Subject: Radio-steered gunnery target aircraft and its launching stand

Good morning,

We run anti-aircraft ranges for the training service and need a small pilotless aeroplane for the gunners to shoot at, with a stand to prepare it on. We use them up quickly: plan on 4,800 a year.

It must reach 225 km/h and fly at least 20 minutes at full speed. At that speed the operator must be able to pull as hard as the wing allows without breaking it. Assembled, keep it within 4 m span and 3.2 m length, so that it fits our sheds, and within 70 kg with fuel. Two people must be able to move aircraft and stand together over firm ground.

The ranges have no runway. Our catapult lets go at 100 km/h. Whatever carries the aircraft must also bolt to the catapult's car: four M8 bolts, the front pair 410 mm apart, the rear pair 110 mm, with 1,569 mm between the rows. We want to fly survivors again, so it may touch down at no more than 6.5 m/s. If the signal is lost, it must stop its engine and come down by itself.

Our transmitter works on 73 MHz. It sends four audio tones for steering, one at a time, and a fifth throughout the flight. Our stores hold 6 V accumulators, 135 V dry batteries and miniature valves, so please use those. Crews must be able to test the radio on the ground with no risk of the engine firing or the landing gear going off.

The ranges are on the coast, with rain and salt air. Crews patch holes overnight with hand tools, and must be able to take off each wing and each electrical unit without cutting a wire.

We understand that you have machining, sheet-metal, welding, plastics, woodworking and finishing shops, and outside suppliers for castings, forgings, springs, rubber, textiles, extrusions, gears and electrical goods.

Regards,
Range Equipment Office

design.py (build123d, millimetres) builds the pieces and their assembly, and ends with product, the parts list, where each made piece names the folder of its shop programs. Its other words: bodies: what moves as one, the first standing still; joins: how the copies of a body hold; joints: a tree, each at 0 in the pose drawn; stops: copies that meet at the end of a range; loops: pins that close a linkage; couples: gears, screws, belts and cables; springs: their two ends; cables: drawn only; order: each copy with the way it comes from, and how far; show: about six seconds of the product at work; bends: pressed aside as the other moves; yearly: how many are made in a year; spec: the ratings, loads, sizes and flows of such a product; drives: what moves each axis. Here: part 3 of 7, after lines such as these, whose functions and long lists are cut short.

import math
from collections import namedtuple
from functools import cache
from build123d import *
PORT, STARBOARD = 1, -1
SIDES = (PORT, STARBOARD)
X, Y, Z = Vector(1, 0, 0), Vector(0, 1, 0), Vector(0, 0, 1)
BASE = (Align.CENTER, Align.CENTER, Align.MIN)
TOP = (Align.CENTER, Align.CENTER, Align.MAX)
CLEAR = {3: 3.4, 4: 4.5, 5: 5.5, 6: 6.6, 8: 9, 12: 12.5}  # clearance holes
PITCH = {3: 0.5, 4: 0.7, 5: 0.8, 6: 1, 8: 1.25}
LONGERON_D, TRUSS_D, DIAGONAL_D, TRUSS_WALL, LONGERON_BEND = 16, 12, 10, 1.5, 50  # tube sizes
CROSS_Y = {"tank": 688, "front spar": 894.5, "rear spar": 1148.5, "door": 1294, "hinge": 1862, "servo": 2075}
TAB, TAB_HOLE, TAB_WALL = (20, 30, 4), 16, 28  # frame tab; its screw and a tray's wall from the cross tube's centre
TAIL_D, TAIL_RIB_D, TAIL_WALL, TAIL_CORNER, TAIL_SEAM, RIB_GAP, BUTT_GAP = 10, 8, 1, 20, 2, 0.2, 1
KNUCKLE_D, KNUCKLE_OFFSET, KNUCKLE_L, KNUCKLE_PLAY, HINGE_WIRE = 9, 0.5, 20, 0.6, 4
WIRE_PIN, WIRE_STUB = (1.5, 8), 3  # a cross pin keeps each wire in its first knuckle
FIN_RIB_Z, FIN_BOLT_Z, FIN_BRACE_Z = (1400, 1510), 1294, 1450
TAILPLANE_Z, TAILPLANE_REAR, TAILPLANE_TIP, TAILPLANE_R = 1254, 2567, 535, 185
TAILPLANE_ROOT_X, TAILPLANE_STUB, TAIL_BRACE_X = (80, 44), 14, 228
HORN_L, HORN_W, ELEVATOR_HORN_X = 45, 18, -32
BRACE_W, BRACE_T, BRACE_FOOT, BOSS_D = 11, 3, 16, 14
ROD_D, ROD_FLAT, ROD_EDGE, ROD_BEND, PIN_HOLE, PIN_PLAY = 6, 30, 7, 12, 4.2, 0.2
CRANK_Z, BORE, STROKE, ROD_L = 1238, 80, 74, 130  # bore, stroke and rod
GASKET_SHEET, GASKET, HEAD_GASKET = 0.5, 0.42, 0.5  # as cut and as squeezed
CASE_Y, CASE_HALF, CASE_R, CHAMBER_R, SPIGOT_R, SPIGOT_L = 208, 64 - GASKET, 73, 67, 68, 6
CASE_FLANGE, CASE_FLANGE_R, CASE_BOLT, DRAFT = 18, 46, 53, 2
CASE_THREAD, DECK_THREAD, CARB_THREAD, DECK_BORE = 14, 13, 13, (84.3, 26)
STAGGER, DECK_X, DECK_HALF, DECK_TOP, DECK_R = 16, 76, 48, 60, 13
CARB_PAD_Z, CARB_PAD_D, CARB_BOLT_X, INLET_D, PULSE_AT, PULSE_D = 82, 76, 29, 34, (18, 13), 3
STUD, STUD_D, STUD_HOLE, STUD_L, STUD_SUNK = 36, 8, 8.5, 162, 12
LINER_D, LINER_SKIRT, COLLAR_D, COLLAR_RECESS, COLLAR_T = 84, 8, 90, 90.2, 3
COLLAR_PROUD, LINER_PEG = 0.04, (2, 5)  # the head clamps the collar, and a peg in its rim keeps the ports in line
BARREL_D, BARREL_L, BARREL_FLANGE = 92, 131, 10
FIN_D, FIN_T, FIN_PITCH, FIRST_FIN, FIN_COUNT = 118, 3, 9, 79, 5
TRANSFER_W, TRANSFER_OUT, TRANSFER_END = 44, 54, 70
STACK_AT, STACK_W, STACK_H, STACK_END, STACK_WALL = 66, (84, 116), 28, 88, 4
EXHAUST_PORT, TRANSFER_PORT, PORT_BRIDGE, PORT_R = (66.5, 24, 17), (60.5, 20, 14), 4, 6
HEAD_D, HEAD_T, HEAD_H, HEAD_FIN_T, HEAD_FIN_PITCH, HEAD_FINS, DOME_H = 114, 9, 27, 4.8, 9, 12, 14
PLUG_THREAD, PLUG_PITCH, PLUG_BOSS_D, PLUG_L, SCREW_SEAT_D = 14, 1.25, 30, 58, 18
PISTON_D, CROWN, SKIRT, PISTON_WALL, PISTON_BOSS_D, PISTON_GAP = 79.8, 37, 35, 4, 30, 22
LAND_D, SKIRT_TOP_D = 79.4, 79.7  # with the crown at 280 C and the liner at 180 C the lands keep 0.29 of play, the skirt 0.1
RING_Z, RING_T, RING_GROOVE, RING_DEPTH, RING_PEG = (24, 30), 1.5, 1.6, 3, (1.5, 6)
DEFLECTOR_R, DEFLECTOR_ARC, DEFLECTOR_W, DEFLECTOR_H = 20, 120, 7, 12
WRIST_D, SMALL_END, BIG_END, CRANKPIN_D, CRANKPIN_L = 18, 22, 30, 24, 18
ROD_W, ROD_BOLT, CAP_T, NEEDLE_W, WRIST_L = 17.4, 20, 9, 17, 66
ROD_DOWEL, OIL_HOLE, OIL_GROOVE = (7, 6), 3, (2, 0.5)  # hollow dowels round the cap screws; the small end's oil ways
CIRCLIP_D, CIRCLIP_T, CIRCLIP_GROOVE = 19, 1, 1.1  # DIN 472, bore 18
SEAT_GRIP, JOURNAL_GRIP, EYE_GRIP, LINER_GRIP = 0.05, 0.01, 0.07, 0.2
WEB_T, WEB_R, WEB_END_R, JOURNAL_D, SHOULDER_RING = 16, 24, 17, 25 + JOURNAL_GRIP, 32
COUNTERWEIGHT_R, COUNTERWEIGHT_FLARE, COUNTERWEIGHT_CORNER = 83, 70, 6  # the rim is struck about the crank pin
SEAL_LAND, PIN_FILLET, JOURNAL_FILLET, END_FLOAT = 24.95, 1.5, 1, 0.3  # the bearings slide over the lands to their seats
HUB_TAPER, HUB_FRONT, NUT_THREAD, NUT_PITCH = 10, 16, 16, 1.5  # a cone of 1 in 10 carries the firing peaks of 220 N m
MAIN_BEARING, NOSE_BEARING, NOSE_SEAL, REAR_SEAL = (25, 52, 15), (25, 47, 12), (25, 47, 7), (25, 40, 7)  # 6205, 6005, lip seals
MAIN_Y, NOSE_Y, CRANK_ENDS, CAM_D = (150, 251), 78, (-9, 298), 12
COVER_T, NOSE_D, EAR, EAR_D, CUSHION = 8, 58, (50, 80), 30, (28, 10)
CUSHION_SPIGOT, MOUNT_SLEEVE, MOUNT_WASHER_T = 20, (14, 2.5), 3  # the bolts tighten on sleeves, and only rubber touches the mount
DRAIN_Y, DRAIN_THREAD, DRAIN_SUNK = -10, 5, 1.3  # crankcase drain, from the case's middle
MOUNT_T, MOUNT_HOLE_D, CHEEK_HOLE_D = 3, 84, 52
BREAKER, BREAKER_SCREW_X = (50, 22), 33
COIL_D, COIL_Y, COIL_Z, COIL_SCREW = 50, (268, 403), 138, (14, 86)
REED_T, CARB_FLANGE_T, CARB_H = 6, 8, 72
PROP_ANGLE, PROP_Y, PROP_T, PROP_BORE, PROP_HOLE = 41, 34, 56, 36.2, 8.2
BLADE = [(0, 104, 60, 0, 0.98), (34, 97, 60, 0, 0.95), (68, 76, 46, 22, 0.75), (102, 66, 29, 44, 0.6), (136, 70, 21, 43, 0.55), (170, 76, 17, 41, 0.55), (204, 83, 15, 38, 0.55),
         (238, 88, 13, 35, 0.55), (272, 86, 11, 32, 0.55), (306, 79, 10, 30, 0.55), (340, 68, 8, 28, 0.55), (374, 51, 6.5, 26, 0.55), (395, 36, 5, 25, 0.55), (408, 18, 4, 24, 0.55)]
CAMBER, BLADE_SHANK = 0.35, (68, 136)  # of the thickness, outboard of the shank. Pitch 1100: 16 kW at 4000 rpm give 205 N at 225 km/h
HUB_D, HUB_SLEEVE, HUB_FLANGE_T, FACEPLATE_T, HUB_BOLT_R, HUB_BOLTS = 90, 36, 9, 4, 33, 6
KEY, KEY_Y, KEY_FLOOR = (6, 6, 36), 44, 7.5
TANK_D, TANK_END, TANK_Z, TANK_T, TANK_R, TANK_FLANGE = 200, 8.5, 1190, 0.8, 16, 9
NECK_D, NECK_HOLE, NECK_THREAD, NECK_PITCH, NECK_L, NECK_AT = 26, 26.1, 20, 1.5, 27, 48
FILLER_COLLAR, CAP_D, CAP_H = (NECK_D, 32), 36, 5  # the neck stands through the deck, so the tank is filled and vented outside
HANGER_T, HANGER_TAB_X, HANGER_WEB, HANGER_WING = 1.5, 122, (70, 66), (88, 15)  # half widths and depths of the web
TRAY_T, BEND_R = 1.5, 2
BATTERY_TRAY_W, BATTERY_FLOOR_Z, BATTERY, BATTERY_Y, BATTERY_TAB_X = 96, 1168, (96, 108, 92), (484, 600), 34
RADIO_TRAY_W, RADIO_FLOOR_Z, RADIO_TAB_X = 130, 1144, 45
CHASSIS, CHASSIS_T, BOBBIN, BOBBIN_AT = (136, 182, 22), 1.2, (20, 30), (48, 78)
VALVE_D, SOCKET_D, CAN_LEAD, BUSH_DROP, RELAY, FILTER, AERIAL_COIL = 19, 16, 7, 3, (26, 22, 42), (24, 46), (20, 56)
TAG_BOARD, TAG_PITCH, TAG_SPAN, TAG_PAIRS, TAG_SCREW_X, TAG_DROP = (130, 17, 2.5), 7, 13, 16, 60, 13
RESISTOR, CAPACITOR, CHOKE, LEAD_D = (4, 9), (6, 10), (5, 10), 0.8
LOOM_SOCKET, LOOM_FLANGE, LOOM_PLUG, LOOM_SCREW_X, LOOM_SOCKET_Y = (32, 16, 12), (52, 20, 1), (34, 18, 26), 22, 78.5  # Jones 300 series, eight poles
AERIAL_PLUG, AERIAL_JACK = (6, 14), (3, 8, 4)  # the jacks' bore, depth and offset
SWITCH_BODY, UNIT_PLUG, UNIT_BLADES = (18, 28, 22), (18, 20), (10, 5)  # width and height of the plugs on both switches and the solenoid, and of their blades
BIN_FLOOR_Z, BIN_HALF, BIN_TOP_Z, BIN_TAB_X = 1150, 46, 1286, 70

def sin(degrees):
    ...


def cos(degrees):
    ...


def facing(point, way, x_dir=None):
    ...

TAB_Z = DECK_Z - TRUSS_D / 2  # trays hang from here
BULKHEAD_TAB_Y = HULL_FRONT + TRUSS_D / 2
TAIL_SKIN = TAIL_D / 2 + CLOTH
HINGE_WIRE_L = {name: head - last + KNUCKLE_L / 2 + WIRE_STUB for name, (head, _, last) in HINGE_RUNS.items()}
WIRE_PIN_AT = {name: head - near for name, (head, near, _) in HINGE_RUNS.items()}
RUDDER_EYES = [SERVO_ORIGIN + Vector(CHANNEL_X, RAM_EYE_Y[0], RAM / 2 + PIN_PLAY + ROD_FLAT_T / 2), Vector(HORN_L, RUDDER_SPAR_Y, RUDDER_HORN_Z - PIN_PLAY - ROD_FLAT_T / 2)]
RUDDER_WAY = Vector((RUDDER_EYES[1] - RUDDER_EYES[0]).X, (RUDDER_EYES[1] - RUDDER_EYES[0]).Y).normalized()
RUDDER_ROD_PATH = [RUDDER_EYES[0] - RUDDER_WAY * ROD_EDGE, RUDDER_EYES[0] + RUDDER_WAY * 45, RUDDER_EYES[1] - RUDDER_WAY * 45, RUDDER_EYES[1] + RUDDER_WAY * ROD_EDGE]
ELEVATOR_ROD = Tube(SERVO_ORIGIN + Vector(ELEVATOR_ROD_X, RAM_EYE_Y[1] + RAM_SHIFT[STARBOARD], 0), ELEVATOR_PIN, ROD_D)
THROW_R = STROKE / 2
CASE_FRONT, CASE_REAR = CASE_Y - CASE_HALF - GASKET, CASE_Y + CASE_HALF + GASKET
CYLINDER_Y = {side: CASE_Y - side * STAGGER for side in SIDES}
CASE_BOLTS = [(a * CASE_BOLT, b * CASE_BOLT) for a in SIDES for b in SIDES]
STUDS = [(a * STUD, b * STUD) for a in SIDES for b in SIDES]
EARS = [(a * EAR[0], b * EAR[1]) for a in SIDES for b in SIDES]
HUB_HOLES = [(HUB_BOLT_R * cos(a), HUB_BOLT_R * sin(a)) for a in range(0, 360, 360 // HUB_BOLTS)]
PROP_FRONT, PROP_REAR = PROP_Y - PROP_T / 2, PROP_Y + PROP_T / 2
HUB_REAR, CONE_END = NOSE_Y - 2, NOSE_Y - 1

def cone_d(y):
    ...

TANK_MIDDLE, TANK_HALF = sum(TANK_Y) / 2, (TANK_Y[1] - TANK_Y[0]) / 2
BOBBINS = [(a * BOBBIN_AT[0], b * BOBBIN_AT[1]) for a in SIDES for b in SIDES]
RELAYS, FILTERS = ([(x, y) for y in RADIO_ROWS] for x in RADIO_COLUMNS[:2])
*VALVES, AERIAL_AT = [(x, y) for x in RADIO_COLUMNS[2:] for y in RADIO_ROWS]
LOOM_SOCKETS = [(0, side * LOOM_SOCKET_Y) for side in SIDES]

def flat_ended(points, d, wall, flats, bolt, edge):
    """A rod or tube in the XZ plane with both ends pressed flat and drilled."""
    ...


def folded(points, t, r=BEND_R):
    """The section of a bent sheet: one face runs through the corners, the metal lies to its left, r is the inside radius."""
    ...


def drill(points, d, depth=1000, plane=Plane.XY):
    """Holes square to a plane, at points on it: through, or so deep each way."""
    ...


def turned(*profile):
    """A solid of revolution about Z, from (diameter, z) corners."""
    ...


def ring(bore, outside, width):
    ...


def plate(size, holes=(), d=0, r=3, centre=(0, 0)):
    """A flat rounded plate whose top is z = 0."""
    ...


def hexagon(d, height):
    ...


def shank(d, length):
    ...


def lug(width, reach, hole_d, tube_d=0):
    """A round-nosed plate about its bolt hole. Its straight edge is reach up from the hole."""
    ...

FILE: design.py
@cache
def make_hinge_knuckle():
    """Bored off centre, so that it clears the other spar. Its own lies toward +X. The cross hole takes the wire's pin, or oil."""
    with BuildPart() as knuckle:
        with Locations((KNUCKLE_OFFSET, 0, 0)):
            Cylinder(KNUCKLE_D / 2, KNUCKLE_L)
        drill([(0, 0)], HINGE_WIRE + 0.4)
        drill([(0, 0)], WIRE_PIN[0], plane=Plane.XZ)
    return knuckle.part


WIRE_HEAD = (7, 2)


def hinge_wire(name):
    """Headed at z = 0."""
    with BuildPart() as wire:
        add(turned((0, WIRE_HEAD[1]), WIRE_HEAD, (WIRE_HEAD[0], 0), (HINGE_WIRE, 0), (HINGE_WIRE, -HINGE_WIRE_L[name]), (0, -HINGE_WIRE_L[name])))
        drill([(0, -WIRE_PIN_AT[name])], WIRE_PIN[0], plane=Plane.XZ)
    return wire.part


def make_rudder_hinge_wire():
    return hinge_wire("rudder")


def make_elevator_hinge_wire():
    return hinge_wire("elevator")


@cache
def make_control_horn():
    return lug(HORN_W, HORN_L, PIN_HOLE, TAIL_D)


@cache
def make_tail_brace():
    high = FIN_BRACE_Z - TAILPLANE_Z
    with BuildPart() as brace:
        with BuildSketch(Plane.XZ):
            add(folded([(TAIL_SKIN, high + BRACE_W * 0.7), (TAIL_SKIN, high - BRACE_FOOT), (TAIL_BRACE_X - BRACE_FOOT, TAIL_SKIN), (TAIL_BRACE_X + BRACE_W * 0.7, TAIL_SKIN)], BRACE_T, BRACE_T))
        extrude(amount=BRACE_W / 2, both=True)
        drill([(TAIL_BRACE_X, 0)], CLEAR[4])
        drill([(0, high)], CLEAR[4], plane=Plane.YZ)
    return brace.part


RUDDER_ROD_FRAME = Plane(RUDDER_EYES[0], x_dir=RUDDER_WAY, z_dir=Z)
RUDDER_ROD_LINE = [RUDDER_ROD_FRAME.to_local_coords(point) for point in RUDDER_ROD_PATH]
ELEVATOR_ROD_LINE = [X * -ROD_EDGE, X * ((ELEVATOR_ROD.b - ELEVATOR_ROD.a).length + ROD_EDGE)]


def make_rudder_rod():
    return flat_ended(RUDDER_ROD_LINE, ROD_D, 0, (ROD_FLAT, ROD_FLAT), PIN_HOLE, ROD_EDGE)


def make_elevator_rod():
    return flat_ended(ELEVATOR_ROD_LINE, ROD_D, 0, (ROD_FLAT, ROD_FLAT), PIN_HOLE, ROD_EDGE)


# ---------------------------------------------------------------- engine
# A casting's or forging's function takes the stock that it leaves on its machined faces.

def ridged(width, height, reach, plane, taper=DRAFT):
    """A block that is so large where the die parts, and leans in from there both ways."""
    with BuildPart(mode=Mode.PRIVATE) as block:
        with BuildSketch(plane):
            Rectangle(width, height)
        extrude(amount=reach, both=True, taper=taper)
    return block.part


def crowned(half, low, high, r, both_ways=False):
    """A rounded rectangle whose sides lean in from y = 0, and its ends from x = 0 too, if asked."""
    lean = math.tan(math.radians(DRAFT))
    drop = half * lean * both_ways
    right = [(half + low * lean, low + drop), (half, 0), (half - high * lean, high - drop)]
    with BuildSketch(mode=Mode.PRIVATE) as outline:
        Polygon(*right, *[(0, high)] * both_ways, *((-x, y) for x, y in right[::-1]), *[(0, low)] * both_ways, align=None)
        fillet([corner for corner in outline.vertices() if abs(corner.X * corner.Y) > 1], r)
    return outline.sketch


def case_outline():
    return crowned(CASE_R + 2, -CASE_R - 1, CASE_R + 1, CASE_FLANGE_R)


def deck_outline(trim=0):
    """The face on which a cylinder stands, its y upward."""
    return crowned(DECK_HALF - trim, -DECK_HALF, DECK_TOP, DECK_R, True)


CASE_ENDS = [Plane((0, way * CASE_HALF, 0), x_dir=X, z_dir=Y * way) for way in SIDES]
CASE_DECKS = [Plane((side * DECK_X, -side * STAGGER, 0), x_dir=Y * side, z_dir=X * side) for side in SIDES]
CARB_BOLTS = [(side * CARB_BOLT_X, 0) for side in SIDES]
DRAIN_WALL = CASE_R - CHAMBER_R - DRAIN_SUNK
DRAIN_SEAT, DRAIN_SEAT_D = Plane((0, DRAIN_Y, DRAIN_SUNK - CASE_R), x_dir=X, z_dir=-Z), 12


def crankcase_body(stock=0):
    """About the middle of the crank axis."""
    with BuildPart() as case:
        Cylinder(CASE_R, 2 * (CASE_HALF - 1), rotation=(90, 0, 0))
        for end in CASE_ENDS:
            with BuildSketch(end.offset(-CASE_FLANGE)) as flange:
                add(case_outline())
            extrude(amount=CASE_FLANGE + stock)
            extrude(flange.sketch, amount=-10, taper=55)
        for deck in CASE_DECKS:
            with BuildSketch(deck.offset(stock)):
                add(deck_outline(0.5))
            extrude(amount=-45 - stock)
        add(turned((0, 50), (CARB_PAD_D + 3, 50), (CARB_PAD_D - stock / 10, CARB_PAD_Z + stock), (0, CARB_PAD_Z + stock)))
    return case.part


def crankcase_hollow(past=1):
    """The crank chamber and the windows to both cylinders, running so far past the faces."""
    with BuildPart() as room:
        Cylinder(CHAMBER_R, 2 * (CASE_HALF + past), rotation=(90, 0, 0))
        for deck in CASE_DECKS:
            with BuildSketch(deck.offset(past)):
                Circle(LINER_D / 2 - 2)
                add(transfer_outline())
            extrude(amount=-50 - past)
    return room.part


def transfer_outline(wall=0):
    return Pos(0, TRANSFER_OUT / 2) * RectangleRounded(TRANSFER_W + 2 * wall, TRANSFER_OUT + 2 * wall, 6 + wall, mode=Mode.PRIVATE)


def blind(points, d, depth, plane):
    """Holes into a face from its plane."""
    with Locations(*(plane.location * Pos(*point) for point in points)):
        Cylinder(d / 2, depth, align=TOP, mode=Mode.SUBTRACT)


def threaded(points, d, depth, plane):
    """Blind tapped holes, drilled two pitches deeper."""
    blind(points, d, depth, plane)
    blind(points, d - PITCH[d], depth + 2 * PITCH[d], plane)


def make_crankcase():
    with BuildPart() as case:
        add(crankcase_body())
        add(crankcase_hollow(), mode=Mode.SUBTRACT)
        for end in CASE_ENDS:
            blind([(0, 0)], 2 * SPIGOT_R, SPIGOT_L + 0.5, end)
            threaded(CASE_BOLTS, 6, CASE_THREAD, end)
        for deck in CASE_DECKS:
            blind([(0, 0)], *DECK_BORE, deck)
            threaded(STUDS, STUD_D, DECK_THREAD, deck)
        blind([(0, 0)], INLET_D, CARB_PAD_Z - CHAMBER_R + 4, Plane.XY.offset(CARB_PAD_Z))
        blind([PULSE_AT], PULSE_D, CARB_PAD_Z - CHAMBER_R + 5, Plane.XY.offset(CARB_PAD_Z))
        threaded(CARB_BOLTS, 6, CARB_THREAD, Plane.XY.offset(CARB_PAD_Z))
        blind([(0, 0)], DRAIN_SEAT_D, 5, DRAIN_SEAT.offset(5))
        blind([(0, 0)], DRAIN_THREAD, CASE_R - CHAMBER_R + 1, DRAIN_SEAT)
    return case.part


def make_drain_cock():
    """It lets a flooded crankcase run dry."""
    with BuildPart() as cock:
        add(hexagon(DRAIN_THREAD, 4))
        add(shank(DRAIN_THREAD, DRAIN_WALL))
        add(turned((0, 4), (7, 4), (7, 14), (4, 16), (4, 20), (0, 20)))
    return cock.part


@cache
def make_cover_gasket():
    with BuildPart() as gasket:
        extrude(case_outline(), amount=GASKET_SHEET / 2, both=True)
        drill([(0, 0)], 2 * SPIGOT_R + 0.4)
        drill(CASE_BOLTS, CLEAR[6])
    return gasket.part


@cache
def make_base_gasket():
    with BuildPart() as gasket:
        with BuildSketch():
            add(deck_outline(0.5))
            Circle(LINER_D / 2 + 0.2, mode=Mode.SUBTRACT)
            add(transfer_outline(), mode=Mode.SUBTRACT)
        extrude(amount=GASKET_SHEET / 2, both=True)
        drill(STUDS, STUD_HOLE)
    return gasket.part


@cache
def make_head_gasket():
    with BuildPart() as gasket:
        add(ring(BORE + 1, HEAD_D, HEAD_GASKET))
        drill(STUDS, STUD_HOLE)
    return gasket.part


COVER_BOSS = MAIN_Y[0] + MAIN_BEARING[2] - CASE_FRONT
SPIGOT_D = 2 * SPIGOT_R - 0.06


def end_cover(outline, stock):
    """What both covers share: z = 0 is the joint face, and the main bearing's boss reaches into the case."""
    with BuildPart(mode=Mode.PRIVATE) as cover:
        extrude(outline, amount=COVER_T, dir=Z, taper=DRAFT)
        if stock:
            with BuildSketch():
                add(outline)
                Circle(63.5, mode=Mode.SUBTRACT)
            extrude(amount=-stock)
        add(turned((123, 1), (SPIGOT_D + 3 * stock, 1), (SPIGOT_D + 3 * stock, -stock), (SPIGOT_D + 2 * stock, -SPIGOT_L), (126, -SPIGOT_L)))
        add(turned((0, 1), (76, 1), (67, -6), (65, -COVER_BOSS - stock), (0, -COVER_BOSS - stock)))
    return cover.part


MAIN_SEAT = (CASE_FRONT - MAIN_Y[0], CASE_FRONT - MAIN_Y[0] - MAIN_BEARING[2])  # its shoulder and its mouth, from a cover's joint face
NOSE_L = CASE_FRONT - NOSE_Y
NOSE_SEAT = NOSE_L - NOSE_SEAL[2] - NOSE_BEARING[2]
SHOULDER_D = 42


def nose_case_body(stock=0):
    with BuildPart() as nose:
        add(end_cover(case_outline(), stock))
        add(turned((0, COVER_T), (84, COVER_T), (68, 15), (NOSE_D + 3, 28), (NOSE_D, NOSE_L + stock), (0, NOSE_L + stock)))
        with BuildPart():
            for turn in (0, 90):
                with BuildSketch(Plane.XY.offset(COVER_T)):
                    Rectangle(2 * CASE_R - 8, 7, rotation=turn)
                extrude(amount=NOSE_L - 26, taper=DRAFT)
            add(turned((0, 0), (2 * CASE_R, 0), (2 * CASE_R, COVER_T), (NOSE_D - 4, NOSE_L - 18), (0, NOSE_L - 18)), mode=Mode.INTERSECT)  # four ribs
    return nose.part


def seat_with_lead_in(d, floor, mouth):
    lead = math.copysign(0.5, floor - mouth)
    return turned((0, floor), (d - SEAT_GRIP, floor), (d - SEAT_GRIP, mouth + lead), (d + 1, mouth), (0, mouth))


def make_nose_case():
    with BuildPart() as nose:
        add(nose_case_body())
        drill([(0, 0)], SHOULDER_D)
        add(seat_with_lead_in(MAIN_BEARING[1], *MAIN_SEAT), mode=Mode.SUBTRACT)
        add(seat_with_lead_in(NOSE_BEARING[1], NOSE_SEAT, NOSE_L), mode=Mode.SUBTRACT)
        drill(CASE_BOLTS, CLEAR[6])
    return nose.part


BREAKER_SCREWS = [(side * BREAKER_SCREW_X, 0) for side in SIDES]
COIL_SCREWS = [(side * COIL_SCREW[0], COIL_SCREW[1]) for side in SIDES]
REAR_SHOULDER_D = REAR_SEAL[1] - 4


def rear_cover_body(stock=0):
    with BuildSketch() as outline:
        add(case_outline())
        with Locations(*((side * EAR[0], 0) for side in SIDES)):
            SlotOverall(2 * EAR[1] + EAR_D, EAR_D, rotation=90)
        with Locations((0, COIL_SCREW[1] - 10)):
            RectangleRounded(2 * COIL_SCREW[0] + 18, 38, 9)
    return end_cover(outline.sketch, stock)


def make_rear_cover():
    with BuildPart() as cover:
        add(rear_cover_body())
        drill([(0, 0)], REAR_SHOULDER_D)
        add(seat_with_lead_in(MAIN_BEARING[1], MAIN_SEAT[0] + END_FLOAT, MAIN_SEAT[1]), mode=Mode.SUBTRACT)
        add(seat_with_lead_in(REAR_SEAL[1], COVER_T - REAR_SEAL[2], COVER_T), mode=Mode.SUBTRACT)
        drill(CASE_BOLTS, CLEAR[6])
        drill(EARS, CLEAR[8])
        drill(COIL_SCREWS, 5)
        threaded(BREAKER_SCREWS, 4, COVER_T, Plane.XY.offset(COVER_T))
    return cover.part


WEB_Y = [(CYLINDER_Y[PORT] - CRANKPIN_L / 2 - WEB_T, CYLINDER_Y[PORT] - CRANKPIN_L / 2), (CYLINDER_Y[PORT] + CRANKPIN_L / 2, CYLINDER_Y[STARBOARD] - CRANKPIN_L / 2),
         (CYLINDER_Y[STARBOARD] + CRANKPIN_L / 2, CYLINDER_Y[STARBOARD] + CRANKPIN_L / 2 + WEB_T)]
JOURNAL_END = CASE_REAR + COVER_T + 1
CONE_START = HUB_FRONT + 3
NOSE_BEARING_Y, MAIN_SHOULDER_Y = NOSE_Y + NOSE_SEAL[2], (MAIN_Y[0] + MAIN_BEARING[2], MAIN_Y[1])


def bearing_seat(start, end):
    """A seat that rises from the seal land, from its free end."""
    return [(SEAL_LAND, start), (JOURNAL_D, start + math.copysign(0.5, end - start)), (JOURNAL_D, end)]


CRANK_FRONT = [(NUT_THREAD - 2, CRANK_ENDS[0]), (NUT_THREAD, CRANK_ENDS[0] + 1), (NUT_THREAD, CONE_START), (cone_d(CONE_START), CONE_START), (SEAL_LAND, CONE_END),
               *bearing_seat(NOSE_BEARING_Y, NOSE_BEARING_Y + NOSE_BEARING[2]), (SEAL_LAND, NOSE_BEARING_Y + NOSE_BEARING[2] + 0.5),
               *bearing_seat(MAIN_Y[0], MAIN_SHOULDER_Y[0]), (SHOULDER_RING, MAIN_SHOULDER_Y[0]), (SHOULDER_RING, WEB_Y[0][0])]
CRANK_REAR = [(CAM_D - 1, CRANK_ENDS[1]), (CAM_D, CRANK_ENDS[1] - 0.5), (CAM_D, JOURNAL_END), (SEAL_LAND - 2, JOURNAL_END), (SEAL_LAND, JOURNAL_END - 1),
              *bearing_seat(MAIN_Y[1] + MAIN_BEARING[2], MAIN_SHOULDER_Y[1]), (SHOULDER_RING, MAIN_SHOULDER_Y[1]), (SHOULDER_RING, WEB_Y[2][1])]
JOURNAL_CORNERS = [CRANK_FRONT[-3], CRANK_FRONT[-1], CRANK_REAR[-3], CRANK_REAR[-1]]
CAM_FLAT, CAM_L = 1.5, 12

def web_outline(k):
    """The outer webs join a journal to its pin, the middle one both pins. Across from its pin each outer web spreads into a counterweight, so that the staggered throws don't rock the engine."""
    lean = math.degrees(math.asin((WEB_R - WEB_END_R) / THROW_R))
    with BuildSketch(mode=Mode.PRIVATE) as web:
        if k == 1:
            SlotCenterToCenter(STROKE, 2 * WEB_END_R)
        else:
            flank = [(0, WEB_R), (COUNTERWEIGHT_R, WEB_R + COUNTERWEIGHT_R * sin(COUNTERWEIGHT_FLARE) / cos(COUNTERWEIGHT_FLARE))]
            Polygon(*(((k - 1) * x, (1 - k) * way * y) for way in SIDES for x, y in flank[::way]), align=None)
            with Locations(((1 - k) * THROW_R, 0)):
                Circle(COUNTERWEIGHT_R, mode=Mode.INTERSECT)
            fillet([corner for corner in web.vertices() if abs(corner.Y) > WEB_R + 1], COUNTERWEIGHT_CORNER)
            eyes = [((1 - k) * x, r) for x, r in ((0, WEB_R), (THROW_R, WEB_END_R))]
            for x, r in eyes:
                with Locations((x, 0)):
                    Circle(r)
            Polygon(*((x + (1 - k) * r * sin(lean), way * r * cos(lean)) for way in (k - 1, 1 - k) for x, r in eyes[::way * (k - 1)]), align=None)
            fillet([corner for corner in web.vertices() if abs(corner.X) < 1], COUNTERWEIGHT_CORNER)
    return web.sketch


def make_crankshaft():
    """Along Z from the hub's nut to the breaker cam; the port pin stands toward +X."""
    with BuildPart() as crank:
        for end in (CRANK_FRONT, CRANK_REAR):
            add(turned((0, end[0][1]), *end, (0, end[-1][1])))
        for k, (front, rear) in enumerate(WEB_Y):
            with BuildSketch(Plane.XY.offset(front)):
                add(web_outline(k))
            extrude(amount=rear - front)
        with Locations(*((side * THROW_R, 0, CYLINDER_Y[side]) for side in SIDES)):
            Cylinder(CRANKPIN_D / 2, CRANKPIN_L)
        fillet([edge for edge in crank.edges().filter_by(GeomType.CIRCLE) if (round(2 * edge.radius, 2), round(edge.arc_center.Z, 2)) in JOURNAL_CORNERS], JOURNAL_FILLET)
        fillet([edge for edge in crank.edges().filter_by(GeomType.CIRCLE) if round(2 * edge.radius, 2) == CRANKPIN_D and abs(edge.arc_center.X) > 1], PIN_FILLET)
        with BuildSketch(Plane.YZ.offset(KEY_FLOOR)), Locations((0, KEY_Y)):
            SlotOverall(KEY[2], KEY[0], rotation=90)
        extrude(amount=KEY[1], mode=Mode.SUBTRACT)
        with Locations((CAM_D / 2 - CAM_FLAT, 0, CRANK_ENDS[1])):
            Box(CAM_D, CAM_D, CAM_L, align=(Align.MIN, Align.CENTER, Align.MAX), mode=Mode.SUBTRACT)
    return crank.part


def make_hub_key():
    with BuildPart() as key:
        with BuildSketch():
            SlotOverall(KEY[2], KEY[0])
        extrude(amount=KEY[1])
    return key.part


FORGE_DRAFT = math.tan(math.radians(5))
EYE_R, SMALL_EYE_R, ROD_BOSS, SHANK = BIG_END / 2 + 4, SMALL_END / 2 + 4, 14, (20, 9)


def drafted(make, thick):
    """A forged body: the sketch that make(inset) gives, drawn in toward both faces."""
    with BuildPart(mode=Mode.PRIVATE) as body:
        for z, inset in ((-thick / 2, thick / 2 * FORGE_DRAFT), (0, 0), (thick / 2, thick / 2 * FORGE_DRAFT)):
            with BuildSketch(Plane.XY.offset(z)):
                make(inset)
        loft(ruled=True)
    return body.part


def big_end_forging(stock, boss):
    """Half of the big end, on the +X side of its joint face."""
    with BuildPart(mode=Mode.PRIVATE) as half:
        add(drafted(lambda inset: Circle(EYE_R + 0.5 - inset), ROD_W + 2 * stock))
        add(drafted(lambda inset: RectangleRounded(2 * (boss - inset), 2 * (ROD_BOLT + 5 - inset), 2), 12))
        for way in SIDES:
            split(bisect_by=Plane(X * -2 * stock, z_dir=(1, 0, way * FORGE_DRAFT * stock)))
    return half.part


def rod_forging(stock=0):
    with BuildPart() as rod:
        add(big_end_forging(stock, ROD_BOSS))
        with Locations((ROD_L / 2, 0, 0)):
            add(drafted(lambda inset: RectangleRounded(ROD_L - 10, SHANK[0] - 2 * inset, 2), SHANK[1]))
        with Locations((ROD_L, 0, 0)):
            add(drafted(lambda inset: Circle(SMALL_EYE_R + 0.5 - inset), ROD_W + 2 * stock))
    return rod.part


def cap_forging(stock=0):
    return big_end_forging(stock, CAP_T)


ROD_BOLTS = [(side * ROD_BOLT, 0) for side in SIDES]
CAP_HOLE, CAP_SEAT_D, DOWEL_SEAT = 5.2, 9, ROD_DOWEL[1] / 2 + 0.5


def dowel_seats():
    """Reamed from the joint face; they end in the drill's cone."""
    d = ROD_DOWEL[0]
    with Locations(*(Plane.YZ.location * Pos(*bolt) for bolt in ROD_BOLTS)):
        add(turned((0, 0), (d, 0), (d, DOWEL_SEAT), (0, DOWEL_SEAT + 0.3 * d)), mode=Mode.SUBTRACT)


@cache
def make_connecting_rod():
    """Rod and cap are a numbered pair: their bore is ground with the cap dowelled and screwed on."""
    with BuildPart() as rod:
        add(rod_forging())
        drill([(0, 0)], BIG_END)
        drill([(ROD_L, 0)], SMALL_END)
        drill(ROD_BOLTS, 5, ROD_BOSS + 3, Plane.YZ)
        dowel_seats()
        drill([(ROD_L, 0)], OIL_HOLE, plane=Plane.XZ)
    return rod.part


@cache
def make_rod_cap():
    with BuildPart() as cap:
        add(cap_forging())
        drill([(0, 0)], BIG_END)
        drill(ROD_BOLTS, CAP_HOLE, plane=Plane.YZ)
        dowel_seats()
        with Locations(*(Plane.YZ.offset(CAP_T - 1).location * Pos(*bolt) for bolt in ROD_BOLTS)):
            Cylinder(CAP_SEAT_D / 2, 12, align=BASE, mode=Mode.SUBTRACT)
    return cap.part


@cache
def make_rod_dowel():
    d, half = ROD_DOWEL[0] + JOURNAL_GRIP, ROD_DOWEL[1] / 2
    return turned((CAP_HOLE, -half), (d - 0.6, -half), (d, 0.3 - half), (d, half - 0.3), (d - 0.6, half), (CAP_HOLE, half))


BUSH_PLAY = 0.05  # the bush is reamed again after it is pressed in


@cache
def make_small_end_bush():
    """Oil mist comes in by two holes, in line with the eye's, and spreads round the pin in a groove."""
    bore, outside = WRIST_D + BUSH_PLAY, SMALL_END + EYE_GRIP
    with BuildPart() as bush:
        add(turned((bore, 0), (outside, 0), (outside, NEEDLE_W - 0.5), (outside - 1, NEEDLE_W), (bore, NEEDLE_W)))
        with Locations((0, 0, NEEDLE_W / 2)):
            Cylinder(bore / 2 + OIL_GROOVE[1], OIL_GROOVE[0], mode=Mode.SUBTRACT)
        drill([(0, NEEDLE_W / 2)], OIL_HOLE, plane=Plane.XZ)
    return bush.part


@cache
def make_big_end_bearing():
    """The cage's ends clear the pin's fillets."""
    bore, end = CRANKPIN_D + 0.04, NEEDLE_W / 2
    with BuildPart() as half:
        add(turned((bore, PIN_FILLET - end), (bore + 2 * PIN_FILLET, -end), (BIG_END, -end), (BIG_END, end), (bore + 2 * PIN_FILLET, end), (bore, end - PIN_FILLET)))
        split(bisect_by=Plane.YZ)
    return half.part


def piston_casting(stock=0):
    """About its pin, which lies along X. The crest on its crown turns the fresh charge from the transfer ports toward the head."""
    inside, under = PISTON_D / 2 - PISTON_WALL, CROWN - 7.5
    with BuildPart() as piston:
        add(turned((0, CROWN), (PISTON_D + 2 * stock, CROWN), (PISTON_D + 5 * stock, -SKIRT - stock), (2 * inside + 1.5, -SKIRT - stock), (2 * inside - 2, 12), (2 * inside - 5, 20),
                   (2 * inside - 6, under - 4), (2 * inside - 14, under), (0, under)))
        for side in SIDES:
            with BuildSketch(Plane((side * PISTON_GAP / 2, 0, 0), x_dir=Y * side, z_dir=(side * cos(DRAFT), 0, sin(DRAFT)))):
                Circle(PISTON_BOSS_D / 2)
                Polygon((-PISTON_BOSS_D / 2, 0), (PISTON_BOSS_D / 2, 0), (PISTON_BOSS_D / 2 + 1.2, under + 1), (-PISTON_BOSS_D / 2 - 1.2, under + 1), align=None)
            extrude(amount=inside - PISTON_GAP / 2 + 2)
        add(turned((0, CROWN), (PISTON_D + 2 * stock, CROWN), (PISTON_D + 5 * stock, -SKIRT - stock), (0, -SKIRT - stock)), mode=Mode.INTERSECT)
        with BuildSketch(Plane.XY.offset(CROWN)):
            with BuildLine(mode=Mode.PRIVATE) as crest:
                CenterArc((0, 0), DEFLECTOR_R, 90 - DEFLECTOR_ARC / 2, DEFLECTOR_ARC)
            SlotArc(crest.edge(), DEFLECTOR_W)
        extrude(amount=DEFLECTOR_H, dir=Z, taper=8)
    return piston.part


CIRCLIP_X = WRIST_L / 2 + 0.1
CIRCLIP_SEATS = [facing(X * side * CIRCLIP_X, X * side) for side in SIDES]

PEG_TIP = BORE / 2 - 1.5
PEG_SEATS = [facing((side * PEG_TIP, 0, z + RING_GROOVE / 2), X * -side) for side, z in zip(SIDES, RING_Z)]  # pegs keep the rings' gaps from the ports


PISTON_TOP = [(LAND_D, CROWN), (LAND_D, RING_Z[0] + RING_GROOVE - 0.2), (SKIRT_TOP_D, RING_Z[0] + 0.2), (PISTON_D, 0)]  # the hotter, the smaller


@cache
def make_piston():
    with BuildPart() as piston:
        add(piston_casting())
        add(turned(*PISTON_TOP, (BORE + 2, 0), (BORE + 2, CROWN)), mode=Mode.SUBTRACT)
        for z in RING_Z:
            add(Pos(0, 0, z) * ring(PISTON_D - 2 * RING_DEPTH, BORE + 2, RING_GROOVE), mode=Mode.SUBTRACT)
        drill([(0, 0)], WRIST_D, plane=Plane.YZ)
        with Locations(*CIRCLIP_SEATS):
            Cylinder(CIRCLIP_D / 2, CIRCLIP_GROOVE, align=BASE, mode=Mode.SUBTRACT)
        with Locations(*PEG_SEATS):
            Cylinder(RING_PEG[0] / 2, RING_PEG[1] + 1, align=BASE, mode=Mode.SUBTRACT)
    return piston.part


@cache
def make_circlip():
    with BuildPart() as clip:
        add(ring(CIRCLIP_D - 4.4, CIRCLIP_D, CIRCLIP_T))
        Box(CIRCLIP_D, 4, 10, align=(Align.MIN, Align.CENTER, Align.CENTER), mode=Mode.SUBTRACT)
    return clip.part


@cache
def make_piston_ring():
    with BuildPart() as piece:
        add(ring(PISTON_D - 2 * RING_DEPTH + 0.6, BORE - 0.02, RING_T))
        for reach, gap in ((BORE, 0.4), (PEG_TIP + 0.2, RING_PEG[0] + 0.4)):
            Box(reach, gap, 10, align=(Align.MIN, Align.CENTER, Align.CENTER), mode=Mode.SUBTRACT)
    return piece.part


LINER_PORTS, PORT_FLOOR = {-1: EXHAUST_PORT, 1: TRANSFER_PORT}, 28  # below and above; they are cut down to this far from the axis
LINER_TOP = BARREL_L + COLLAR_PROUD
LINER_PROFILE = [(LINER_D - 1, -LINER_SKIRT), (LINER_D + LINER_GRIP, 1 - LINER_SKIRT), (LINER_D + LINER_GRIP, BARREL_L - COLLAR_T), (COLLAR_D, BARREL_L - COLLAR_T), (COLLAR_D, LINER_TOP)]
LINER_PEG_AT, PEG_NOTCH, PEG_DEPTH = (0, COLLAR_D / 2), LINER_PEG[0] + 0.1, LINER_PEG[1] + 0.5


@cache
def make_cylinder_liner():
    """It drops into a barrel at 200 C, and is honed to size once that has cooled."""
    with BuildPart() as liner:
        add(turned((BORE, LINER_TOP), (BORE, 1 - LINER_SKIRT), (BORE + 1.6, -LINER_SKIRT), *LINER_PROFILE))
        drill([LINER_PEG_AT], PEG_NOTCH)
        for way, (z, width, height) in LINER_PORTS.items():
            with BuildSketch(Plane((0, way * PORT_FLOOR, z), x_dir=X, z_dir=Y * way)), Locations(*((side * (width + PORT_BRIDGE) / 2, 0) for side in SIDES)):
                RectangleRounded(width, height, PORT_R)
            extrude(amount=BORE / 2, mode=Mode.SUBTRACT)
    return liner.part


FIN_GAPS = [FIRST_FIN + FIN_T + k * FIN_PITCH for k in range(FIN_COUNT)]


def cylinder_body(stock=0):
    """Z outward from the crankcase, Y upward. The fins are turned from its drum."""
    with BuildPart() as barrel:
        add(turned((0, 0), (BARREL_D, 0), (BARREL_D, FIRST_FIN - 2), (FIN_D, FIRST_FIN), (FIN_D, FIN_GAPS[-1] + 1), (HEAD_D, FIN_GAPS[-1] + 4), (HEAD_D, BARREL_L + stock), (0, BARREL_L + stock)))
        with BuildPart():
            with BuildSketch(Plane.XY.offset(-stock)):
                add(deck_outline())
            extrude(amount=BARREL_FLANGE + stock + 1)
            add(ridged(200, 2 * BARREL_FLANGE, DECK_HALF + 1, Plane.YZ), mode=Mode.INTERSECT)
        with BuildPart():
            with BuildSketch():
                add(transfer_outline(5))
            extrude(amount=TRANSFER_END + 6)
            add(ridged(2 * TRANSFER_OUT + 9.6, 2 * TRANSFER_END + 9.6, TRANSFER_W, Plane.YZ), mode=Mode.INTERSECT)
        with BuildPart():
            with BuildSketch(Plane.XY.offset(STACK_AT)):
                Polygon((-STACK_W[0] / 2, -15), (-STACK_W[1] / 2, -STACK_END - 2), (STACK_W[1] / 2, -STACK_END - 2), (STACK_W[0] / 2, -15), align=None)
            extrude(amount=STACK_H, both=True)
            add(ridged(2 * STACK_END + 2, STACK_H + 3, STACK_W[1] / 2 + 1, Plane.YZ.shift_origin((0, 0, STACK_AT))), mode=Mode.INTERSECT)
    return barrel.part


def cylinder_hollow(stock=0, past=0):
    """The bore, the transfer passage and the exhaust stack, running so far past the casting."""
    stack = [(28, -20), (28, -36), (STACK_W[1] / 2 - STACK_WALL - 1, -STACK_END), (STACK_W[1] / 2 - STACK_WALL - 1, -STACK_END - past - 2)]
    with BuildPart() as room:
        with Locations((0, 0, -stock - past)):
            Cylinder(LINER_D / 2 - stock, BARREL_L + 2 * (stock + past), align=BASE)
        with BuildSketch(Plane.XY.offset(-stock - past)):
            add(transfer_outline())
        extrude(amount=TRANSFER_END + stock + past)
        with BuildSketch(Plane.XY.offset(STACK_AT)):
            Polygon(*((-x, y) for x, y in stack), *stack[::-1], align=None)
        extrude(amount=STACK_H / 2 - STACK_WALL, both=True)
    return room.part


@cache
def make_cylinder():
    with BuildPart() as barrel:
        add(cylinder_body())
        add(cylinder_hollow(), mode=Mode.SUBTRACT)
        with Locations(*(Z * z for z in FIN_GAPS)):
            add(ring(BARREL_D, FIN_D + 2, FIN_PITCH - FIN_T), mode=Mode.SUBTRACT)
        blind([(0, 0)], COLLAR_RECESS, COLLAR_T, Plane.XY.offset(BARREL_L))
        blind([LINER_PEG_AT], LINER_PEG[0], PEG_DEPTH, Plane.XY.offset(BARREL_L))
        drill(STUDS, STUD_HOLE)
    return barrel.part


PLUG_SEAT = DOME_H + 12


def head_casting(stock=0):
    with BuildPart() as head:
        with BuildSketch(Plane.XY.offset(2)):
            for k in range(HEAD_FINS):
                y = (k - (HEAD_FINS - 1) / 2) * HEAD_FIN_PITCH
                half = math.sqrt((HEAD_D / 2) ** 2 - (abs(y) + 1) ** 2) - 1
                with Locations((0, y)):
                    SlotOverall(2 * (half if abs(y) < STUD - 8 else min(half, STUD - 7)), HEAD_FIN_T)  # the outer ones stop short of the nuts
        extrude(amount=HEAD_H - 2, taper=DRAFT)
        add(turned((0, -stock), (HEAD_D + 0.8, -stock), (HEAD_D, HEAD_T), (BORE, HEAD_T), (PLUG_BOSS_D + 10, DOME_H + 6), (PLUG_BOSS_D + 1, DOME_H + 6), (PLUG_BOSS_D, PLUG_SEAT + stock), (0, PLUG_SEAT + stock)))
        add(turned((0, -3), (BORE - 2, -3), (BORE - 4, 2), (PLUG_BOSS_D, DOME_H), (0, DOME_H)), mode=Mode.SUBTRACT)
    return head.part


@cache
def make_cylinder_head():
    with BuildPart() as head:
        add(head_casting())
        drill([(0, 0)], PLUG_THREAD)
        blind([(0, 0)], PLUG_BOSS_D + 2, 5, Plane.XY.offset(PLUG_SEAT + 5))
        drill(STUDS, STUD_HOLE)
        blind(STUDS, SCREW_SEAT_D, HEAD_H - HEAD_T + 1, Plane.XY.offset(HEAD_H))
    return head.part


@cache
def make_spark_plug():
    with BuildPart() as plug:
        add(turned((0, -12), (PLUG_THREAD, -12), (PLUG_THREAD, 0), (20, 0), (20, 10), (13, 20), (11, 44), (6, 46), (6, PLUG_L), (0, PLUG_L)))
        with BuildSketch(Plane.XY.offset(8)):
            RegularPolygon(10.4, 6, major_radius=False)
        extrude(amount=9)
    return plug.part


def make_reed_valve():
    with BuildPart() as valve:
        add(ring(INLET_D - 6, CARB_PAD_D - 2, REED_T))
        drill(CARB_BOLTS, CLEAR[6])
        drill([PULSE_AT], PULSE_D)
    return valve.part


def make_carburettor():
    with BuildPart() as carb:
        with BuildSketch():
            SlotOverall(2 * CARB_BOLT_X + 16, 44)
        extrude(amount=CARB_FLANGE_T)
        Cylinder(21, CARB_H - 8, align=BASE)
        with BuildSketch(Plane.XY.offset(CARB_H - 14)), Locations((0, 14)):
            RectangleRounded(46, 84, 12)  # air horn and choke plate
        extrude(amount=10)
        with Locations((0, 32, 16)):
            Cylinder(22, CARB_H - 28, align=BASE)  # pump and float chamber
        with Locations((0, -24, 24)):
            Cylinder(7, 26, rotation=(90, 0, 0))  # mixture screw
        with Locations((0, 40, CARB_H - 4)):
            Cylinder(2, 16, align=BASE)  # priming pin
        with Locations((-14, -18, CARB_H - 4)):
            Box(16, 22, 4, align=BASE)  # throttle lever, set by hand
        with Locations((-25, 36, 26)):
            Cylinder(3.5, 16, rotation=(0, 90, 0))  # fuel nipple
        drill([(0, 0)], INLET_D - 6)
        drill(CARB_BOLTS, CLEAR[6], CARB_FLANGE_T + 1)
        drill([PULSE_AT], PULSE_D, CARB_FLANGE_T - 2)
    return carb.part


COIL_FOOT_T = 2


def make_ignition_coil():
    """In the frame of the rear cover's back."""
    back = CASE_REAR + COVER_T
    with BuildPart() as coil:
        with Locations((0, COIL_Z, COIL_Y[0] - back)):
            Cylinder(COIL_D / 2, COIL_Y[1] - COIL_Y[0], align=BASE)
        fillet(coil.edges().filter_by(GeomType.CIRCLE), 6)
        with BuildSketch(), Locations((0, (COIL_Z + COIL_SCREW[1] - 8) / 2)):
            RectangleRounded(2 * COIL_SCREW[0] + 16, COIL_Z - COIL_SCREW[1] + 8, 6)
        extrude(amount=COIL_FOOT_T)
        drill(COIL_SCREWS, CLEAR[5])
    return coil.part


BREAKER_FOOT_T = 3


def make_contact_breaker():
    with BuildPart() as breaker:
        with BuildSketch():
            SlotOverall(2 * BREAKER_SCREW_X + 12, 16)
        extrude(amount=BREAKER_FOOT_T)
        Cylinder(BREAKER[0] / 2, BREAKER[1], align=BASE)
        Cylinder(JOURNAL_D / 2 + 2, 2, align=BASE, mode=Mode.SUBTRACT)
        Cylinder(CAM_D / 2 + 0.1, BREAKER[1] - 2, align=BASE, mode=Mode.SUBTRACT)
        drill(BREAKER_SCREWS, CLEAR[4])
    return breaker.part


SLEEVE_L = 2 * CUSHION[1] + MOUNT_T


@cache
def make_engine_cushion():
    """As its sleeve lets the bolt squeeze it. Two meet with their spigots in the mount's hole."""
    (outside, high), bore = CUSHION, MOUNT_SLEEVE[0]
    return turned((bore, 0), (outside, 0), (outside, high), (CUSHION_SPIGOT, high), (CUSHION_SPIGOT, SLEEVE_L / 2), (bore, SLEEVE_L / 2))


@cache
def make_mount_sleeve():
    return ring(MOUNT_SLEEVE[0] - 2 * MOUNT_SLEEVE[1], MOUNT_SLEEVE[0], SLEEVE_L)


def blade_section(radius, chord, thick, angle, full, way):
    """Outboard of the shank the front is arched, the back nearly flat, and the trailing edge fine."""
    blade = min(max(radius - BLADE_SHANK[0], 0) / (BLADE_SHANK[1] - BLADE_SHANK[0]), 1)
    crest = chord / 8 * way * blade  # thickest toward the leading edge
    quarters = []
    for a, b in ((1, 1), (-1, 1), (-1, -1), (1, -1)):
        rise, blunt = thick * (b / 2 + CAMBER * blade), full * (1 if a == way else 1 - blade / 3)
        quarters.append([(a * chord / 2, 0), (a * chord / 2, blunt * rise), (crest + full * (a * chord / 2 - crest), rise), (crest, rise)][::a * b])
    return Face(Wire([Edge.make_bezier(*(Vector(way * radius, *point).rotate(Axis.X, way * angle) for point in quarter)) for quarter in quarters]))


def make_propeller():
    """The blades lie along X; Z points forward."""
    with BuildPart() as prop:
        loft([blade_section(*row, -1) for row in BLADE[:0:-1]] + [blade_section(*row, 1) for row in BLADE])
        Box(1000, 200, PROP_T, mode=Mode.INTERSECT)
        drill([(0, 0)], PROP_BORE)
        drill(HUB_HOLES, PROP_HOLE)
    return prop.part


HUB_L, HUB_FLANGE_Z = HUB_REAR - HUB_FRONT, HUB_REAR - PROP_REAR
HUB_PROFILE = [(HUB_SLEEVE, 0), (HUB_SLEEVE, HUB_FLANGE_Z - HUB_FLANGE_T), (HUB_D, HUB_FLANGE_Z - HUB_FLANGE_T), (HUB_D, HUB_FLANGE_Z), (HUB_SLEEVE, HUB_FLANGE_Z), (HUB_SLEEVE, HUB_L - 1), (HUB_SLEEVE - 2, HUB_L)]
FLANGE_HOLES = [Vector(hole).rotate(Axis.Z, 90 + PROP_ANGLE) for hole in HUB_HOLES]
KEYWAY_W, KEYWAY_TOP = KEY[0] + 0.04, KEY_FLOOR + KEY[1] + 0.3
HUB_CONE = [(cone_d(HUB_REAR), 0), (cone_d(HUB_FRONT), HUB_L)]


def make_propeller_hub():
    with BuildPart() as hub:
        add(turned(*HUB_CONE[::-1], *HUB_PROFILE))
        Box(KEYWAY_TOP, KEYWAY_W, HUB_L, align=(Align.MIN, Align.CENTER, Align.MIN), mode=Mode.SUBTRACT)
        drill(FLANGE_HOLES, PROP_HOLE)
    return hub.part


def make_faceplate():
    with BuildPart() as piece:
        add(ring(HUB_SLEEVE + 0.4, HUB_D - 2, FACEPLATE_T))
        drill(HUB_HOLES, CLEAR[8])
    return piece.part


# ---------------------------------------------------------------- tank, batteries and receiver

def drawn_cup(skin):
    """The body inside a tank half, grown by skin, with its flange on z = 0."""
    r = TANK_D / 2 - TANK_T + skin
    with BuildPart(mode=Mode.PRIVATE) as cup:
        with BuildSketch(Plane.XZ):
            with BuildLine():
                FilletPolyline((0, -8), (TANK_D / 2 + 40, -8), (TANK_D / 2 + 40, skin), (r, skin), (r, TANK_HALF - TANK_T + skin), (0, TANK_HALF - TANK_T + skin),
                               radius=[0, 0, 0, 4 + TANK_T - skin, TANK_R + skin, 0], close=True)
            make_face()
        revolve(axis=Axis.Z)
    return cup.part


@cache
def make_tank_half():
    with BuildPart() as half:
        add(drawn_cup(TANK_T))
        add(drawn_cup(0), mode=Mode.SUBTRACT)
        Cylinder(TANK_D / 2 + TANK_FLANGE, TANK_D * 2, mode=Mode.INTERSECT)
        blind([(0, NECK_AT)], NECK_HOLE, 20, Plane.YZ.offset(TANK_D / 2 + 5))
    return half.part


@cache
def make_tank_neck():
    return ring(NECK_THREAD, NECK_D, NECK_L)


def make_filler_cap():
    with BuildPart() as cap:
        add(turned((0, -10), (NECK_THREAD, -10), (NECK_THREAD, 0), (CAP_D, 0), (CAP_D, CAP_H - 2), (CAP_D - 6, CAP_H), (0, CAP_H)))
        with Locations((0, 0, CAP_H)):
            Box(3, CAP_D - 12, 3, align=TOP, mode=Mode.SUBTRACT)  # for a coin
        drill([(5, 0)], 1.5)  # vent
    return cap.part


def make_tank_outlet():
    with BuildPart() as outlet:
        add(turned((0, -34), (10, -34), (10, -10), (NECK_THREAD, -10), (NECK_THREAD, 0), (26, 0), (26, 6), (16, 6), (16, 26), (0, 26)))
        with Locations((0, -11, 18)):
            Cylinder(3.5, 22, rotation=(90, 0, 0))
    return outlet.part


def make_fuel_cock():
    """From the bulkhead's front, with a nipple at each end."""
    with BuildPart() as cock:
        add(turned((0, -24), (7, -24), (7, -10), (12, -10), (12, 0), (18, 0), (18, 22), (7, 22), (7, 36), (0, 36)))
        with Locations((0, -12, 11)):
            Cylinder(4, 10, rotation=(90, 0, 0))
        with Locations((0, -18, 19)):
            Box(7, 3, 26)  # lever
    return cock.part


HANGER_HOLES = [(side * HANGER_TAB_X, TAB_HOLE - TANK_END) for side in SIDES]


@cache
def make_tank_hanger():
    """About the tank's end face at the tabs' level; the tank lies toward +Y. Its web runs out to the tabs, so the full tank stresses it by 8 MPa a g."""
    half, (web, drop), (wing_x, wing_drop) = HANGER_TAB_X - TAB[0] / 2 - 2, HANGER_WEB, HANGER_WING
    with BuildPart() as hanger:
        with BuildSketch(Plane.YZ):
            add(folded([(0, -drop), (0, 0), (18, 0)], HANGER_T))
        extrude(amount=half, both=True)
        with BuildSketch(Plane.XZ) as corners:  # the looms pass under its wings
            for side in SIDES:
                Polygon(*[(side * x, z) for x, z in ((web, -drop), (half + 10, -drop), (half + 10, -wing_drop), (wing_x, -wing_drop))][::side], align=None)
            fillet([corner for corner in corners.vertices() if abs(abs(corner.X) - wing_x) < 1], 8)
        extrude(amount=2 * HANGER_T, mode=Mode.SUBTRACT)
        with BuildSketch(), Locations((0, 11)):
            RectangleRounded(2 * HANGER_TAB_X + 20, 18, 3)
        extrude(amount=HANGER_T)
        drill(HANGER_HOLES, CLEAR[4])
    return hanger.part


def tray(front, rear, floor, width, tab_x):
    """A hat that hangs from the tabs of two cross tubes, about the middle of its floor."""
    half, high, t = (rear - front) / 2, TAB_Z - floor, TRAY_T
    wall, lip = half - TAB_WALL, half - TRUSS_D / 2 - 1.5
    with BuildPart() as piece:
        with BuildSketch(Plane.YZ):
            add(folded([(lip, high + t), (wall - t, high + t), (wall - t, 0), (t - wall, 0), (t - wall, high + t), (-lip, high + t)], t))
        extrude(amount=width / 2, both=True)
        drill([(a * tab_x, b * (half - TAB_HOLE)) for a in SIDES for b in SIDES], CLEAR[4])
    return piece.part


def make_battery_tray():
    with BuildPart() as piece:
        add(tray(BULKHEAD_TAB_Y, CROSS_Y["tank"], BATTERY_FLOOR_Z, BATTERY_TRAY_W, BATTERY_TAB_X))
        drill([(0, 62)], 56, plane=Plane.XZ)
    return piece.part


@cache
def make_battery():
    with BuildPart() as battery:
        with BuildSketch():
            RectangleRounded(*BATTERY[:2], 4)
        extrude(amount=BATTERY[2])
        with Locations(*((side * 28, 38, BATTERY[2]) for side in SIDES)):
            Cylinder(5, 10, align=BASE)
    return battery.part


@cache
def make_battery_strap():
    with BuildPart() as webbing:
        with BuildSketch(Plane.XZ), Locations((0, (BATTERY[2] - TRAY_T) / 2)):
            RectangleRounded(BATTERY_TRAY_W + 3, BATTERY[2] + TRAY_T + 3, 1.5)
            Rectangle(BATTERY_TRAY_W, BATTERY[2] + TRAY_T, mode=Mode.SUBTRACT)
        extrude(amount=12.5, both=True)
        with Locations((0, 0, BATTERY[2] + 1.5)):
            Box(30, 30, 4, align=BASE)  # buckle
    return webbing.part


def make_receiver_tray():
    with BuildPart() as piece:
        add(tray(CROSS_Y["front spar"], CROSS_Y["rear spar"], RADIO_FLOOR_Z, RADIO_TRAY_W, RADIO_TAB_X))
        drill(BOBBINS, CLEAR[4])
        drill([(0, 0)], 76)
        drill([(0, 90)], 84, plane=Plane.XZ)
    return piece.part


SOCKET_SCREWS = [(way * LOOM_SCREW_X, 0) for way in SIDES]
TAG_SCREWS = [(way * TAG_SCREW_X, 0) for way in SIDES]
TAGS = [(k - (TAG_PAIRS - 1) / 2) * TAG_PITCH for k in range(TAG_PAIRS)]


def socket_holes(place):
    """For a loom socket and its screws."""
    with BuildSketch(Plane(place), mode=Mode.PRIVATE) as holes:
        RectangleRounded(LOOM_SOCKET[0] + 0.4, LOOM_SOCKET[1] + 0.4, 2)
        with Locations(*SOCKET_SCREWS):
            Circle(CLEAR[3] / 2)
    extrude(holes.sketch, amount=5, both=True, mode=Mode.SUBTRACT)


def make_receiver_chassis():
    half = CHASSIS[0] / 2
    with BuildPart() as chassis:
        with BuildSketch(Plane.XZ):
            add(folded([(half, -CHASSIS[2]), (half, 0), (-half, 0), (-half, -CHASSIS[2])], CHASSIS_T))
        extrude(amount=CHASSIS[1] / 2, both=True)
        drill([*BOBBINS, *RELAYS, *FILTERS, AERIAL_AT], CLEAR[4])
        drill(VALVES, SOCKET_D)
        for place in LOOM_SOCKETS:
            socket_holes(Pos(place))
        drill([(y, -TAG_DROP) for y, _ in TAG_SCREWS], CLEAR[3], plane=Plane.YZ)
        drill([(x + CAN_LEAD, y) for x, y in (*RELAYS, *FILTERS, AERIAL_AT)], 4)  # for the bushes
    return chassis.part


@cache
def make_rubber_mount():
    with BuildPart() as bobbin:
        Cylinder(BOBBIN[0] / 2, BOBBIN[1], align=BASE)
        for z in (0, BOBBIN[1]):
            drill([(0, 0)], 4, 10, Plane.XY.offset(z))
    return bobbin.part


@cache
def round_socket():
    with BuildPart() as socket:
        add(turned((0, -12), (SOCKET_D - 4, -12), (SOCKET_D, -5), (SOCKET_D, 0), (SOCKET_D + 5, 0), (SOCKET_D + 5, 3), (0, 3)))
        blind([(0, 0)], 10, 7, Plane.XY.offset(3))
    return socket.part


@cache
def make_valve():
    return turned((0, -3), (10, -3), (10, 3), (VALVE_D, 3), (VALVE_D, 42), (14, 48), (4, 50), (2, 55), (0, 55))


def make_ignition_plug():
    return turned((0, -3), (10, -3), (10, 3), (SOCKET_D + 2, 3), (SOCKET_D + 2, 22), (10, 28), (0, 28))


LOOM_BLADES = (LOOM_SOCKET[0] - 6, LOOM_SOCKET[1] - 6, 8)


@cache
def make_loom_socket():
    with BuildPart() as socket:
        add(plate(LOOM_SOCKET, r=2))
        with Locations((0, 0, LOOM_FLANGE[2])):
            add(plate(LOOM_FLANGE, SOCKET_SCREWS, CLEAR[3], 6))
            add(plate(LOOM_BLADES, r=2), mode=Mode.SUBTRACT)
    return socket.part


@cache
def make_loom_plug():
    """From its socket's face."""
    with BuildPart() as plug:
        with BuildSketch():
            RectangleRounded(*LOOM_PLUG[:2], 3)
        extrude(amount=LOOM_PLUG[2])
        chamfer(plug.edges().group_by(Axis.Z)[-1], 2)
        add(plate((*LOOM_BLADES[:2], LOOM_BLADES[2] - 1), r=2))
    return plug.part


@cache
def make_aerial_plug():
    (d, high), (pin, depth, _) = AERIAL_PLUG, AERIAL_JACK
    return turned((0, 1 - depth), (pin, 1 - depth), (pin, 0), (d, 0), (d, high - 2), (d - 2, high), (0, high))


@cache
def make_tag_board():
    """On its insulating backing, its tags toward +Z."""
    tags = [(x, way * TAG_SPAN / 2) for x in TAGS for way in SIDES]
    with BuildPart() as board:
        add(plate(TAG_BOARD, TAG_SCREWS, CLEAR[3], 1))
        with Locations(*tags):
            Cylinder(1.5, 0.5, align=BASE)
        drill(tags, LEAD_D + 0.1, 1.5)
    return board.part


@cache
def wire_ended(d, length):
    """A resistor, capacitor or choke that lies on a tag board, its leads bent down into a pair of tags."""
    with BuildPart() as piece:
        with Locations((0, 0, d / 2 + 0.6)):
            Cylinder(d / 2, length, rotation=(90, 0, 0))
        with BuildLine() as leads:
            FilletPolyline(*((0, way * TAG_SPAN / 2, z) for way, z in ((-1, -1.3), (-1, d / 2 + 0.6), (1, d / 2 + 0.6), (1, -1.3))), radius=LEAD_D)
        with BuildSketch(Plane(leads.wire() @ 0, z_dir=Z)):
            Circle(LEAD_D / 2)
        sweep(path=leads.wire())
    return piece.part


def lead_bush():
    """It takes a can's leads through the chassis, and keeps the can from turning."""
    with Locations((CAN_LEAD, 0, 2)):
        Cylinder(1.9, 2 + BUSH_DROP, align=TOP)


def can(width, depth, height, r):
    with BuildPart() as piece:
        with BuildSketch():
            RectangleRounded(width, depth, r)
        extrude(amount=height)
        chamfer(piece.edges().group_by(Axis.Z)[-1], 1)
        lead_bush()
        drill([(0, 0)], 4, 9)
    return piece.part


@cache
def make_relay():
    return can(*RELAY, 2)


@cache
def make_tone_filter():
    return can(FILTER[0], FILTER[0], FILTER[1], 9)


AERIAL_JACKS = [(side * AERIAL_JACK[2], 0) for side in SIDES]


def make_tuning_coil():
    with BuildPart() as coil:
        Cylinder(AERIAL_COIL[0] / 2 - 2, AERIAL_COIL[1], align=BASE)
        with Locations(*((0, 0, z) for z in range(16, 48, 6))):
            Cylinder(AERIAL_COIL[0] / 2, 2)
        lead_bush()
        drill([(0, 0)], 4, 9)
        blind(AERIAL_JACKS, *AERIAL_JACK[:2], Plane.XY.offset(AERIAL_COIL[1]))
    return coil.part


@cache
def toggle_switch(plug_l):
    with BuildPart() as switch:
        with Locations((0, 0, -TAB[2])):
            Box(*SWITCH_BODY, align=TOP)
        with Locations((0, 0, -TAB[2] - SWITCH_BODY[2])):
            Box(UNIT_BLADES[0], plug_l - 8, UNIT_BLADES[1], align=BASE, mode=Mode.SUBTRACT)  # its plug's socket
        add(turned((0, -TAB[2]), (12, -TAB[2]), (12, 7), (4, 7), (5, 13), (0, 14)))
    return switch.part


@cache
def unit_plug(length):
    """From the face of its switch or solenoid."""
    with BuildPart() as plug:
        Box(UNIT_PLUG[0], length, UNIT_PLUG[1], align=BASE)
        chamfer(plug.edges().group_by(Axis.Z)[-1], 2)
        Box(UNIT_BLADES[0], length - 8, UNIT_BLADES[1] - 1, align=TOP)
    return plug.part


# ---------------------------------------------------------------- parachute, door and latch

BIN_H = BIN_TOP_Z - BIN_FLOOR_Z
